We want to add a ham press to the range: a tall pot with a lid, in which a home cook packs seasoned meat and cooks it under light pressure, so it sets into a round ham for slicing. People who make their own cold cuts keep asking us for one. Slices should suit a sandwich, so 9 to 11 cm across, and it has to take anything from 500 g to 1 kg of meat. The meat can shrink by 15% between the hot bath and the fridge, and I want at least 2 kg of push still on the smallest ham after that. Shutting it over 1 kg of meat shouldn't take more than 7 kg of push, and no tools.

It stands for hours in a pan of water at 80 to 90 °C, with the water below the rim, then spends a night in the fridge. Keep it under 130 mm across and 225 mm tall with everything on it, and under 600 g empty. The cook must be able to see when the middle of the ham reaches 72 °C without opening the press. Steam must never build up pressure inside. The lid has to stay on at three times the force that presses the meat, and people will carry the full press by its top. It meets salt, fat and the dishwasher, and should come apart by hand for washing.

Plan on 50,000 a year at a middle price. We're a cookware works: tooling pays at that number, but we don't machine anything from solid, and there's no labour for fiddly fitting on the line.

# The design

**What the ham asks for**

At about 1.05 kg per litre, 1 kg of meat fills some 120 mm of a 100 mm bore, and 500 g fills about 61 mm. A 15% loss takes 18 mm off the larger ham. So the pressing part needs a long travel and must follow the meat by itself. The load cases are the press on the meat, the push that shuts the lid, the full press lifted by its top, and a strong wrist on the lid, which I take as 4 N·m.

**Design decisions**

1. **A loose plate under a spring follows the shrinkage.**
   - A screwed-down plate loses the meat after the first millimetres of shrinkage.
   - A dead weight giving 50 N would be 5 kg, against 600 g for the whole press.
   - A plunger with its rod through the lid must rise nearly 120 mm over 1 kg of meat. From a lid at 170 mm, it ends near 290 mm, over the 225 mm limit.
   - A loose plate and a spring wholly inside the pot add no height, and lift out for washing.

2. **The pot is 100 mm in the bore and 168.5 mm high.** It holds 1.32 litres gross. The plate can rise 140 mm, which leaves room for about 1.1 litres of meat, or 1.15 kg. The straight wall lets the ham slide out. The wall is 304 stainless, 0.6 mm thick, in one piece with the floor. A rolled and welded tube would put a seam between the bath and the meat.

3. **The spring is nearly as wide as the bore.**
   - It is 301 stainless wire, 3 mm thick, 93.5 mm outside, with 3 active coils and 180 mm free length. Free length over mean diameter is 180/90.5 = 2.0, below the 2.6 or so at which a spring on tilting ends can buckle. A coil 60 mm outside would be at 180/57 = 3.2.
   - The rate is Gd⁴/(8D³n), about 0.37 N/mm with G at 81 GPa.
   - Fitted in the empty pot it is 164.3 mm long and gives 0.37 × 15.7 = 6 N, so plate and lid don't rattle. With the plate 140 mm up it gives 0.37 × 155.7 = 58 N.
   - It is then 24.3 mm long. Five to six turns of wire close at 15 to 18 mm.
   - 81 GPa is carbon steel's G. Hard-drawn stainless wire is nearer 70 GPa, and all forces then fall by about 14%. The rate has to be measured on the first coils.

4. **The bore centres the plate, and the plate seats the spring.** It is 304, 0.8 mm thick and 97.5 mm across, so it has 1.25 mm of room all round. Its rim stands 4.2 mm above the spring's seat and keeps the coil in place. The middle is pressed 4 mm down toward the meat, which stiffens it and drains juice to the centre hole.

5. **The lid locks with two tabs under the pot's rim.**
   - Clips round the outside add loose pieces and welds on a thin wall. A screw thread needs more turning against the spring and traps fat.
   - The pot's rim widens from 107 mm to two wings of 113 mm. The lid's tabs reach in to 108 mm, so they drop through the gaps and turn under the wings. The twist is 47° at least and about 90° from the far side of the gap.
   - A ramp of 2 mm in 7 mm on each tab's leading end catches a lid that is still up to 3.2 mm above the rim.

6. **The spring keeps the lock shut.** It lifts the lid until the tabs bear on the rim's turned-down lip, with the lid 1.2 mm above the rim. Near the end of the twist, a round tooth on the lip, 0.8 mm high, drops into a pocket in each tab. To open, the cook pushes down and turns back. About 4° past the locked position, matching slopes on lip and tab draw the lid onto the rim and end the twist. Turned the wrong way, tabs 2.5 mm below the lid would pass a lip of 1.3 mm and run under the other wings, where no tooth holds them and a knock could free the lid. So the lip stays as deep as its stops, 3.7 mm, from there to each wing's far end, and keeps them out.

7. **A bought dial thermometer reads the core of hams from about 0.7 kg.** A sealed pocket type, 0 to 120 °C with a 3.8 × 150 mm stem, is pushed into the meat after the lid is shut. Its point ends on the axis, 40 mm above the floor. The plate's hole is 8 mm: the plate may lie 1.25 mm off centre and the lid 1 mm, which leaves about 1.5 mm for the stem's lean. Over a 500 g ham the play in its two guide holes lets it lean 1.7 mm, so at worst the cook has to straighten it.

8. **A strip bridge is both the handle and the upper guide.** A central knob would take the thermometer's place, and side handles would have only 14 mm each within the 130 mm limit. The bridge and the lid each have a 4.2 mm hole, 26 mm apart, which keeps the stem upright. The lid is dished 6 mm, so fingers get 25 mm under the bridge. The bridge is 14 × 1.2 mm strip.

9. **Nothing seals the lid.** Steam leaves round the plate and under the raised lid. Even with the lid twisted down hard, the gap round the stem stays open.

**How each piece is made**

- **Pot:** its surface equals a flat disc of about 280 mm, 2.8 times its diameter, so it can't be drawn in one go. Blank with trim stock, draw three times with anneals between, restrike to turn the lip down, trim the lip with its stops and teeth, roll the water line 0.1 mm into the outside over a mandrel, brush, passivate. This asks for a straight wall and generous radii at floor and rim.
- **Lid:** 1 mm 304. Blank, press dish and skirt, trim, notch and pierce, then curl the tabs over a spacer that thickens at the ramp. The dish has sloped sides, and a relief notch ends each tab so that it folds without tearing the skirt.
- **Bridge:** 304 strip in a progressive die. It has one thickness and one inside bend radius, 2.5 mm, overbent about 3° against springback.
- **Pressure plate:** 304. Blank, draw, trim, pierce, tumble, passivate.
- **Spring:** coiled from hard-drawn wire with closed ends.
- **Thermometer:** bought complete.

**Order of assembly**

1. Line up bridge and lid on a pin through their holes and spot weld each foot. Polish and passivate them together.
2. Drop the plate into the pot, rim upward.
3. Stand the spring inside the plate's rim.
4. Push the lid down with its tabs over the gaps, and twist it clockwise into the detent.
5. Drop the thermometer through bridge and lid.

**Check against the brief**

- Slice 9 to 11 cm: met, 100 mm less the bag.
- 500 g to 1 kg: met, with room for about 1.15 kg.
- 2 kg (20 N) on 500 g after shrinkage: not shown. The plate is still 49 mm up, so 0.37 × (15.7 + 49) = 24 N, or about 21 N at 70 GPa, with little to spare for the wire's tolerance and any set from hours in the bath. The spring has to be worked out again with stainless wire's G, and made stiffer or longer within the 69 N for shutting.
- Push to shut, 7 kg (69 N): met, about 50 N over 1 kg of meat and 58 N over a full pot.
- Under 130 mm across and 225 mm tall: met, 117 and 203 mm with the dial thermometer in. The new bridge will end near 199 mm, which leaves 26 mm for the probe's head and cable.
- Under 600 g empty: met in the model, 540 g. The new bridge, its grips and the probe may add 60 g, and are still to be weighed. That would make 600 g, which isn't under the limit, so they must come out lighter or another piece must lose weight.
- Core reading at 72 °C: missed for hams under about 0.7 kg, which the point doesn't suit. A 500 g ham is 61 mm high, so it takes only some 20 mm of the stem. The bimetal inside is usually longer than that, so the smallest ham's reading can't be trusted. The thermometer must become a probe with sensors from 30 to 60 mm above the floor, where the middles of all hams lie, that shows the coldest of them on a display outside the bath. That will cost more, and its stem, head and seals have to be worked out. Readings in a tall ham are to be tested.
- Standing in the bath: met. With 500 g inside, the press weighs 1.04 kg and floats once the water is about 130 mm deep. So the pot has a water line at 110 mm for hams up to 0.8 kg: they stand up to 97 mm high, and that depth lifts only 0.88 kg. The instructions must say which hams the line is for.
- No steam pressure: met, the vents can't all close.
- Lid holds three times the pressing force: to be tested, at 190 N. I expect it to stay on, but the notch corners may begin to yield from about 110 N. The brief asks for 3 × 58 = 174 N, so what the tabs hold beyond yield has to be worked out first, and the lid's sheet thickened or the 0.8 mm notch corners enlarged if that falls short. If the new spring pushes with more than 63 N, the test load must rise too. Carrying a full press puts some 75 N on the tabs.
- Carried by its top: missed. The bridge's strength is to be tested with 20 N on it. The stem leaves room for about one finger on each side. A full press weighs 17 N. Bare steel from the bath burns, so the bridge needs silicone grips, room for two fingers a side and 8 mm more height, as the outer fingers lie beyond the 6 mm dish and the grips take about 2 mm; its span and thickness have to be worked out again, and so has the way the grips stay on. The extra height also lifts the thermometer's point by 8 mm, so the bridge has to be worked out together with the probe.
- Salt and dishwasher: to be tested, the 301 spring and the thermometer above all.
- Comes apart by hand: met. The hems and the lip need a brush.
- Middle price: not costed. It has to be, with the probe and grips, before release.
- No machining from solid, no fiddly fitting: met for the pieces drawn, which are all pressed, coiled or bought, and a pin lines up the welds. How the grips go on is still open.

Other weak spots:

- A thumb pushing 62 N, a little over the spring's 58 N, right at the bridge's hole bends it there with about 450 N·mm. Over (14 − 4.2) × 1.2²/6 = 2.35 mm³ that is about 190 MPa, close to yield for soft 304. A palm spreads the load and gives about half of that or less. The new bridge's longer span adds to the bending, so its strip must be thicker or wider.
- A hard 4 N·m twist may mark the lid if the teeth don't ride out of their pockets first.
- The deep part of the lip stretches most at the wings' inner corners. The first pressings have to be checked for splits there, and the 3 mm corner radius enlarged if any show.

The model below still lacks the new probe, the new spring and the new bridge with its grips. I'm holding its release for all three, and for the sums on the tabs and the cost.

design.py (build123d, millimetres) builds the pieces and their assembly, and ends with product, the parts list, where each made piece names the folder of its shop programs. Its other words: bodies: what moves as one, the first standing still; joins: how the copies of a body hold; joints: a tree, each at 0 in the pose drawn; after: joints that move first; holds_by: the pair that keeps a setting, or hand, or load; stops: copies that meet at the end of a range; springs: their two ends; order: each copy with the way it comes from, and how far; show: about six seconds of the product at work; comes_out: pulls right out; carries: the load of its use; yearly: how many are made in a year; spec: the ratings, loads, sizes and flows of such a product; turn: leaves its place by turning.

FILE: design.py
"""Ham press: a deep-drawn pot, a twist-lock lid, a loose plate and spring, and a dial thermometer for the core."""
from math import asin, degrees, radians, sin, tan

from build123d import *


# Pot
BORE, POT_H, POT_CORNER_R = 100, 168.5, 6
POT_T, FLANGE_R = 0.6, 1.5  # wall, and its radius into the rim
LIP_DEPTH, LIP_R = 1.3, 1.2  # the rim's edge is turned down all round, and the tabs bear on it
GAP_D, WING_D, WING_W, WING_R = 107, 113, 79, 3  # the rim widens into two wings; the tabs pass between them
WING_ANGLE = -82  # from the bridge to the middle of a wing
STOP_R, STOP_BACK = 0.8, 1.5  # there the lip slopes down like the tab's ramp, and the twist ends tight; it stays deep to the wing's far end
TOOTH_H, TOOTH_R, TOOTH_Y = 0.8, 16, 18  # the detent: a round tooth on the lip, met only at the end of the twist
WATER_Z, WATER_LINE_W, WATER_LINE_DEPTH = 110, 1, 0.1  # deeper water could float a small ham

# Lid
LID_D, LID_T, LID_EDGE_R, SKIRT_DEPTH = 117, 1, 1, 2
DISH_D, DISH_R = 47, 4
DISH_DEPTH, DISH_FLOOR_D = 6, 37  # room for the fingers under the bridge
NOTCH_W, NOTCH_TOP, NOTCH_R, NOTCH_FLARE = 16, 0.5, 0.8, 25  # four reliefs in the skirt
NOTCH_ANGLE = -30  # from the bridge to the first of them
TAB_GAP = 2.5  # two tabs are hemmed under the wings, each from a wing's middle to a notch, up against the lip
TAB_D, TAB_R, TAB_CORNER_R = 108, 1, 1
RAMP_H, RAMP_L, RAMP_R = 2, 7, 5  # a tab's leading end hangs lower, to draw a tilted lid home
POCKET_D, POCKET_W, POCKET_R = 114, 10.5, 0.5  # in each tab, takes the tooth
TWIST = 60  # clockwise from open to locked

# Bridge
BRIDGE_L, BRIDGE_SPAN, BRIDGE_H, BRIDGE_W = 70, 51.5, 20.3, 14
BRIDGE_T = 1.2
BRIDGE_R, FOOT_CORNER_R = 2.5, 1
SEAT_L, CROWN_ANGLE = 14, 1.5  # the top falls away from the thermometer's seat
SPOT_PITCH, SPOT_D, SPOT_DEPTH = 63, 4, 0.1  # dents that the spot welder leaves
GUIDE_D = 4.2  # in bridge and lid, for the standard 3.8 (0.15 inch) stem of a pocket thermometer

# Pressure plate and spring
PLATE_D, PLATE_T, PLATE_H, PLATE_EDGE_R = 97.5, 0.8, 9, 2.4  # its rim seats the spring
CROWN_H, CROWN_D, CROWN_FLAT_D, CROWN_R = 4, 80, 40, 10  # stiffens the plate and drains it
PLATE_HOLE_D = 8  # the stem finds it wherever the plate lies in the bore
SPRING_D, SPRING_WIRE, SPRING_COILS = 93.5, 3, 3  # 0.37 N/mm; too wide to buckle, and centred by the bore
SPRING_FREE, STROKE = 180, 140  # 6 N on the empty pot's floor, 58 N on a full pot

# Thermometer, bought
STEM_D = 3.8
STEM_L, POINT_L, POINT_D = 150, 6, 0.4  # reaches the ham's core
HEX_AF, HEX_H, HEX_BEVEL = 10, 3, 45  # the calibration nut, which lies on the bridge
CASE_FLOOR_D, CASE_DISH_D, CASE_DISH_H = 15, 19, 1.6
BEZEL_D, BEZEL_H, BEZEL_RISE, BEZEL_R = 27, 3.8, 0.7, 1.3
LENS_D, LENS_H = 23.5, 2.9
LENS_T, DIAL_T, DIAL_DEPTH = 0.8, 0.3, 2
SCALE_C, TICK_C, LONG_TICK_C, SWEEP = 120, 2, 10, 2.5  # 0 to 120 deg C, and the pointer's degrees for each
TICK_D, TICK_L, TICK_W, TICK_DEPTH = 21, 1.2, 0.2, 0.1
POINTER_L, POINTER_TAIL, POINTER_W, POINTER_T = 9.5, 3, 1.2, 0.2
HUB_D, HUB_H = 2.5, 0.8
ROOM_C, DONE_C = 20, 72

# The lock
LID_RISE = TAB_GAP - LIP_DEPTH  # the spring holds the tabs up against the lip
TAB_ANGLE = WING_ANGLE - NOTCH_ANGLE
TAB_L = -WING_D / 2 * sin(radians(TAB_ANGLE))  # seen from the side

# Heights in the thermometer, and in the assembly
BEZEL_Z = HEX_H + CASE_DISH_H
LENS_Z = BEZEL_Z + BEZEL_H + BEZEL_RISE
DIAL_Z = LENS_Z - DIAL_DEPTH
SPRING_Z = POT_T + CROWN_H + PLATE_T
LID_Z = POT_H + LID_RISE
BRIDGE_Z = LID_Z + LID_T
SEAT_Z = BRIDGE_Z + BRIDGE_H
SPRING_FITTED = LID_Z - SPRING_Z

# The lower face of each pressing, from the axis outward: (r, z, corner radius)
POT = [(0, 0), (BORE / 2 + POT_T, 0, POT_CORNER_R), (BORE / 2 + POT_T, POT_H - POT_T, FLANGE_R),
       (GAP_D / 2 - LIP_R, POT_H - POT_T)]
LID = [(0, -DISH_DEPTH), (DISH_FLOOR_D / 2, -DISH_DEPTH, DISH_R + LID_T), (DISH_D / 2, 0, DISH_R),
       (LID_D / 2 - LID_T, 0, LID_EDGE_R), (LID_D / 2 - LID_T, -SKIRT_DEPTH)]
PLATE = [(0, 0), (CROWN_FLAT_D / 2, 0, CROWN_R), (CROWN_D / 2, CROWN_H, CROWN_R), (PLATE_D / 2, CROWN_H, PLATE_EDGE_R),
         (PLATE_D / 2, PLATE_H)]

# A notch, seen from the side: one end upright, the other flared
NOTCH = [(NOTCH_W / 2, -NOTCH_TOP - NOTCH_W), (NOTCH_W / 2, -NOTCH_TOP), (-NOTCH_W / 2, -NOTCH_TOP),
         (-NOTCH_W / 2 - NOTCH_W * tan(radians(NOTCH_FLARE)), -NOTCH_TOP - NOTCH_W)]


def sheet_section(corners, thickness):
    """Sheet of one thickness, lying to the left of a line with rounded corners."""
    with BuildSketch() as sheet:
        with BuildLine():
            FilletPolyline([c[:2] for c in corners], radius=[c[2] for c in corners[1:-1]])
            offset(amount=thickness, side=Side.LEFT)
        make_face()
    return sheet.sketch


def radial(angle):
    """The upright plane through the axis, at an angle from +x."""
    return Plane.XZ.rotated((0, 0, angle))


def rim_block(inset):
    """The room under the pot's rim, to the outer face of the lip or so far inside it."""
    with BuildPart() as rim:
        with BuildSketch(Plane.XY.offset(POT_H - inset)) as outline:
            Circle(WING_D / 2)
            Rectangle(2 * WING_D, WING_W, mode=Mode.INTERSECT)
            Circle(GAP_D / 2)
            fillet(outline.edges().filter_by(GeomType.LINE).vertices(), WING_R)
            offset(amount=-inset)
        extrude(amount=-2 * POT_H)
        fillet(rim.faces().sort_by(Axis.Z)[-1].edges(), LIP_R - inset)
    return rim.part


def untrimmed_pot():
    with BuildPart() as pot:
        add(rim_block(0))
        add(rim_block(POT_T), mode=Mode.SUBTRACT)
        Hole(BORE / 2 + POT_T + FLANGE_R)
        with BuildSketch(Plane.XZ):
            add(sheet_section(POT, POT_T))
        revolve()
    return pot.part


def above_lip_edge():
    """What the trim leaves: the body, and all above the lip's edge with its two stops and teeth."""
    stop = LIP_DEPTH + RAMP_H * (RAMP_L + STOP_BACK) / RAMP_L
    far = WING_W / 2 + WING_R  # just past the wing, so that the other tab can't run under it
    with BuildPart() as half:
        with BuildSketch(Plane.YZ) as side:
            Polygon((-LID_D, LID_D), (-LID_D, -LIP_DEPTH), (-far, -LIP_DEPTH), (-far, -stop), (-STOP_BACK, -stop),
                    (RAMP_L, -LIP_DEPTH), (LID_D, -LIP_DEPTH), (LID_D, LID_D), align=None)
            fillet(side.vertices().filter_by_position(Axis.X, -WING_W, 0), STOP_R)
            with Locations((TOOTH_Y, TOOTH_R - LIP_DEPTH - TOOTH_H)):
                Circle(TOOTH_R)
        extrude(amount=LID_D)
    with BuildPart() as above, Locations((0, 0, POT_H)):
        with PolarLocations(0, 2):
            add(half)
        Cylinder(BORE / 2 + FLANGE_R, 2 * POT_H)
    return above.part


def make_pot():
    with BuildPart() as pot:
        add(untrimmed_pot())
        add(above_lip_edge(), mode=Mode.INTERSECT)
        with BuildSketch(Plane.XY.offset(WATER_Z)):
            Circle(BORE / 2 + 2 * POT_T)
            Circle(BORE / 2 + POT_T - WATER_LINE_DEPTH, mode=Mode.SUBTRACT)
        extrude(amount=-WATER_LINE_W, mode=Mode.SUBTRACT)
    return pot.part


def tab_block(outset):
    """The room inside a tab, or to so far outside it."""
    z = -TAB_GAP - outset
    with BuildPart() as block:
        with BuildSketch(Plane.YZ) as side:
            Polygon((-RAMP_L, 0), (-RAMP_L, z - 2 * RAMP_H), (RAMP_L, z), (TAB_L, z), (TAB_L, 0), align=None)
            fillet(side.vertices().sort_by_distance((RAMP_L, z))[0], RAMP_R)
        extrude(amount=LID_D)
        Cylinder(LID_D / 2 - LID_T + outset, LID_D, rotation=(0, 0, 180), mode=Mode.INTERSECT)
        rim = block.edges(Select.NEW).filter_by(GeomType.LINE, reverse=True).filter_by_position(Axis.Z, -LID_D, -LID_T)
        fillet(rim, TAB_R + outset)
    return block.part


def hemmed_tab():
    """A tab with its ramp and pocket, below the lid's rounded edge."""
    with BuildPart() as tab:
        add(tab_block(LID_T))
        add(tab_block(0), mode=Mode.SUBTRACT)
        split(bisect_by=Plane.XY.offset(-LID_EDGE_R), keep=Keep.BOTTOM)
        split(bisect_by=Plane.XZ, keep=Keep.BOTTOM)
        Hole(TAB_D / 2)
        fillet(tab.edges().filter_by(Axis.Z).sort_by(Axis.Z)[0], TAB_CORNER_R)
        with BuildSketch(), PolarLocations(POCKET_D / 2, 1, degrees(asin(2 * TOOTH_Y / WING_D))):
            RectangleRounded(POCKET_W, POCKET_W, POCKET_R, align=(Align.MAX, Align.CENTER))
        extrude(amount=-2 * TAB_GAP, mode=Mode.SUBTRACT)
    return tab.part


def make_lid(tab=hemmed_tab):
    with BuildPart() as notches:
        with BuildSketch(Plane.YZ.offset(BORE / 2)) as notch:
            Polygon(*NOTCH, align=None)
            fillet(notch.vertices(), NOTCH_R)
        extrude(amount=LID_D - BORE)
        mirror(about=radial(45))
        mirror(about=radial(-45))
    with BuildPart() as lid:
        with BuildSketch(Plane.XZ):
            add(sheet_section(LID, LID_T))
        revolve()
        with PolarLocations(0, 2, TAB_ANGLE):  # the tabs take the skirt's place
            with Locations((DISH_D / 2, 0, -LID_EDGE_R)):
                Box(LID_D, TAB_L, SKIRT_DEPTH, align=(Align.MIN, Align.MIN, Align.MAX), mode=Mode.SUBTRACT)
            add(tab())
        add(notches, mode=Mode.SUBTRACT)
        Hole(GUIDE_D / 2)
    return lid.part


def make_bridge():
    leg, top = BRIDGE_SPAN / 2 - BRIDGE_T, BRIDGE_H - BRIDGE_T
    fall = (leg - SEAT_L / 2) * tan(radians(CROWN_ANGLE))
    half = [(0, top), (SEAT_L / 2, top, BRIDGE_R), (leg, top - fall, BRIDGE_R), (leg, 0, BRIDGE_R + BRIDGE_T), (BRIDGE_L / 2, 0)]
    with BuildPart() as bridge:
        with BuildSketch(Plane.XZ):
            add(sheet_section(half, BRIDGE_T))
        extrude(amount=BRIDGE_W / 2, both=True)
        fillet(bridge.edges().filter_by(Axis.Z).group_by(Axis.X)[-1], FOOT_CORNER_R)
        with Locations((SPOT_PITCH / 2, 0, BRIDGE_T)):
            Hole(SPOT_D / 2, SPOT_DEPTH)
        mirror(about=Plane.YZ)
        Hole(GUIDE_D / 2)
    return bridge.part


def make_pressure_plate():
    with BuildPart() as plate:
        with BuildSketch(Plane.XZ):
            add(sheet_section(PLATE, PLATE_T))
        revolve()
        Hole(PLATE_HOLE_D / 2)
    return plate.part


def make_spring():
    with BuildPart() as spring:
        with BuildSketch():
            Circle(SPRING_D / 2)
            Circle(SPRING_D / 2 - SPRING_WIRE, mode=Mode.SUBTRACT)
        extrude(amount=SPRING_FITTED)
    return spring.part


def make_thermometer():
    bevel_r = HEX_AF / 2 + HEX_H / tan(radians(HEX_BEVEL))
    with BuildPart() as thermometer:
        with BuildSketch():  # the nut
            RegularPolygon(HEX_AF / 2, 6, major_radius=False, rotation=30)
        extrude(amount=HEX_H)
        with Locations((0, 0, HEX_H / 2)):
            Cone(HEX_AF / 2, bevel_r, HEX_H, mode=Mode.INTERSECT)
        with BuildSketch(Plane.XZ) as section:  # stem, case and bezel
            Polygon((0, -STEM_L), (POINT_D / 2, -STEM_L), (STEM_D / 2, POINT_L - STEM_L), (STEM_D / 2, HEX_H),
                    (CASE_FLOOR_D / 2, HEX_H), (CASE_DISH_D / 2, BEZEL_Z), (BEZEL_D / 2, BEZEL_Z), (BEZEL_D / 2, BEZEL_Z + BEZEL_H),
                    (LENS_D / 2, LENS_Z), (LENS_D / 2, DIAL_Z - DIAL_T), (0, DIAL_Z - DIAL_T), align=None)
            fillet([*section.vertices().group_by(Axis.X)[-1], section.vertices().sort_by_distance((CASE_FLOOR_D / 2, HEX_H))[0]], BEZEL_R)
        revolve()
    return thermometer.part


def make_thermometer_dial():
    with BuildPart() as dial:
        with BuildSketch():
            Circle(LENS_D / 2)
        extrude(amount=-DIAL_T)
        with BuildSketch():
            for step, length in ((TICK_C, TICK_L), (LONG_TICK_C, 2 * TICK_L)):
                with PolarLocations(TICK_D / 2, SCALE_C // step + 1, 0, -SWEEP * SCALE_C, endpoint=True):
                    Rectangle(length, TICK_W, align=(Align.MAX, Align.CENTER))
        extrude(amount=-TICK_DEPTH, mode=Mode.SUBTRACT)
    return dial.part


def make_thermometer_pointer():
    with BuildPart() as pointer:
        with BuildSketch():
            Circle(HUB_D / 2)
        extrude(amount=HUB_H)
        with BuildSketch(Plane.XY.offset(HUB_H)):
            Polygon((-POINTER_TAIL, -POINTER_W / 2), (POINTER_L, -TICK_W / 2), (POINTER_L, TICK_W / 2), (-POINTER_TAIL, POINTER_W / 2), align=None)
        extrude(amount=-POINTER_T)
    return pointer.part


def make_thermometer_lens():
    dome_r = (LENS_D ** 2 / 4 + LENS_H ** 2) / (2 * LENS_H)
    with BuildPart() as lens:
        with BuildSketch(Plane.XZ):
            with BuildLine():
                wall = Polyline((0, DIAL_DEPTH + LENS_H), (0, 0), (LENS_D / 2, 0), (LENS_D / 2, DIAL_DEPTH))
                RadiusArc(wall @ 0, wall @ 1, dome_r)
            make_face()
        revolve()
        offset(amount=-LENS_T, openings=lens.faces().sort_by(Axis.Z)[0])
    return lens.part


if __name__ == "__main__":
    zero = 90 + SWEEP * SCALE_C / 2
    assembly = Compound(children=[
        Location((0, 0, 0), (0, 0, WING_ANGLE)) * make_pot(),  # Pot-1
        Location((0, 0, LID_Z), (0, 0, NOTCH_ANGLE)) * make_lid(),  # Lid-1
        Location((0, 0, BRIDGE_Z)) * make_bridge(),  # Bridge-1
        Location((0, 0, POT_T)) * make_pressure_plate(),  # Pressure plate-1
        Location((0, 0, SPRING_Z)) * make_spring(),  # Spring-1
        Location((0, 0, SEAT_Z)) * make_thermometer(),  # Thermometer-1
        Location((0, 0, SEAT_Z + DIAL_Z), (0, 0, zero)) * make_thermometer_dial(),  # Thermometer dial-1
        Location((0, 0, SEAT_Z + DIAL_Z), (0, 0, zero - SWEEP * ROOM_C)) * make_thermometer_pointer(),  # Thermometer pointer-1
        Location((0, 0, SEAT_Z + DIAL_Z)) * make_thermometer_lens(),  # Thermometer lens-1
    ])

STEEL, SPRING_STEEL = "stainless steel 304", "stainless spring steel 301"
THERMOMETER = "sealed bimetal pocket thermometer, 0 to 120 C, 1 inch dial, stem 3.8 x 150"
UP = [0, 0, 1]
TIGHT = -degrees(2 * LID_RISE * RAMP_L / RAMP_H / WING_D)  # the stops have drawn the lid down on the rim
BACK_TWIST = 90.4  # turned on across the gaps, the tabs meet the deep lip at the other wings' ends
LIFT = STROKE + 15  # where the lid lies on the spring over a full pot
DRAW = STEM_L + 5  # until the stem is clear of the bridge

product = {
    "name": "Ham press",
    "yearly": 50000,
    "pieces": {
        "Pot": {"folder": "pot", "material": STEEL, "finish": "brushed stainless steel"},
        "Lid": {"folder": "lid", "material": STEEL, "finish": "polished stainless steel"},
        "Bridge": {"folder": "bridge", "material": STEEL, "finish": "polished stainless steel"},
        "Pressure plate": {"folder": "pressure_plate", "material": STEEL, "finish": "stainless steel"},
        "Spring": {"folder": "spring", "material": SPRING_STEEL, "finish": "stainless steel"},
        "Thermometer": {"bought": THERMOMETER, "material": STEEL, "finish": "polished stainless steel", "grams": 12},
        "Thermometer dial": {"bought": THERMOMETER, "material": "aluminium 5052-H32", "finish": "white paint", "grams": 0.3},
        "Thermometer pointer": {"bought": THERMOMETER, "material": "aluminium 5052-H32", "finish": "black paint", "grams": 0.02},
        "Thermometer lens": {"bought": THERMOMETER, "material": "glass", "finish": "clear", "grams": 1},
    },
    "bodies": {
        "pot": ["Pot-1"],
        "lid": ["Lid-1", "Bridge-1"],
        "plate": ["Pressure plate-1", "Spring-1"],
        "thermometer": ["Thermometer-1", "Thermometer dial-1", "Thermometer lens-1"],
        "pointer": ["Thermometer pointer-1"],
    },
    "joins": [
        ["Bridge-1", "Lid-1", "weld"],  # a spot weld in each foot
        ["Spring-1", "Pressure plate-1", "rests"],  # it stands inside the rim, and lifts out for washing
    ],
    "joints": [
        {"name": "lock", "type": "turn-slide", "on": "pot", "moves": "lid", "at": [0, 0, LID_Z], "axis": UP,
         "range": {"turn": [TIGHT, BACK_TWIST], "slide": [-LID_RISE, LIFT]}, "comes_out": True,
         "after": {"lock.slide": -LID_RISE, "lock.turn": TWIST},  # pushed down to turn, and turned to lift
         "holds_by": ["Lid-1", "Pot-1"]},  # the spring keeps the teeth in their pockets, even in an empty pot
        {"name": "press", "type": "turn-slide", "on": "pot", "moves": "plate", "at": [0, 0, POT_T], "axis": UP,
         "range": {"turn": [-180, 180], "slide": [0, STROKE]}, "comes_out": True},  # the plate turns without end
        {"name": "probe", "type": "slide", "on": "lid", "moves": "thermometer", "at": [0, 0, SEAT_Z], "axis": UP,
         "range": [0, DRAW], "comes_out": True},
        {"name": "reading", "type": "hinge", "on": "thermometer", "moves": "pointer", "at": [0, 0, SEAT_Z + DIAL_Z], "axis": [0, 0, -1],
         "range": [-SWEEP * ROOM_C, SWEEP * (SCALE_C - ROOM_C)], "holds_by": "load"},
    ],
    "stops": [
        {"joint": "lock.turn", "at": TIGHT, "between": ["Lid-1", "Pot-1"]},
        {"joint": "lock.turn", "at": BACK_TWIST, "between": ["Lid-1", "Pot-1"]},
        {"joint": "lock.slide", "at": -LID_RISE, "between": ["Lid-1", "Pot-1"]},
        {"joint": "press.slide", "at": 0, "between": ["Pressure plate-1", "Pot-1"]},
        {"joint": "probe", "at": 0, "between": ["Thermometer-1", "Bridge-1"]},
    ],
    "springs": [{"copy": "Spring-1", "from": ["plate", [0, 0, SPRING_Z]], "to": ["lid", [0, 0, LID_Z]]}],
    "order": [
        {"put": ["Pot-1"]},
        {"put": ["Pressure plate-1"], "from": UP, "travel": POT_H + 5},
        {"put": ["Spring-1"], "from": UP, "travel": POT_H + 5},
        {"group": "lid", "steps": [{"put": ["Lid-1"]}, {"put": ["Bridge-1"], "from": UP, "travel": 10}]},
        {"put": ["@lid"], "turn": {"at": [0, 0, LID_Z], "axis": UP, "angle": TWIST}, "from": UP, "travel": LIFT},  # pushed down and twisted
        {"put": ["Thermometer-1", "Thermometer dial-1", "Thermometer pointer-1", "Thermometer lens-1"], "from": UP, "travel": DRAW},
    ],
    "show": [
        {"move": {"lock.slide": -LID_RISE}, "seconds": 0.2},
        {"move": {"lock.turn": TWIST}, "seconds": 0.6},
        {"move": {"lock.slide": LIFT, "press.slide": STROKE}, "seconds": 1.1},
        {"move": {"lock.slide": -LID_RISE, "probe": DRAW}, "seconds": 1.2},
        {"move": {"lock.turn": 0}, "seconds": 0.6},
        {"move": {"lock.slide": 0}, "seconds": 0.2},
        {"move": {"probe": 0}, "seconds": 0.8},
        {"move": {"reading": SWEEP * (DONE_C - ROOM_C), "press.slide": 0.85 * STROKE}, "seconds": 1.5},
    ],
    "carries": [{"on": ["Pot-1"], "newtons": 75}],  # the meat, and the spring on it
    "spec": {
        "size": [LID_D, LID_D, SEAT_Z + LENS_Z + LENS_H],
        "grams": 540,
        # The hand pushes on the lid while the meat holds the plate
        "work": [{"drive": "press.slide", "by": "hand", "out": "press.slide", "travel": STROKE}],
        "loads": [{"on": "Lid-1", "newtons": 190, "way": UP},  # proof load: three times the spring's greatest force
                  {"on": "Bridge-1", "newtons": 20, "way": UP},  # carried full
                  {"on": "Bridge-1", "newtons": 62, "way": [0, 0, -1]},  # closed on a full pot
                  {"joint": "lock.turn", "newton_metres": 4}],  # twisted hard against the stops
    },
}
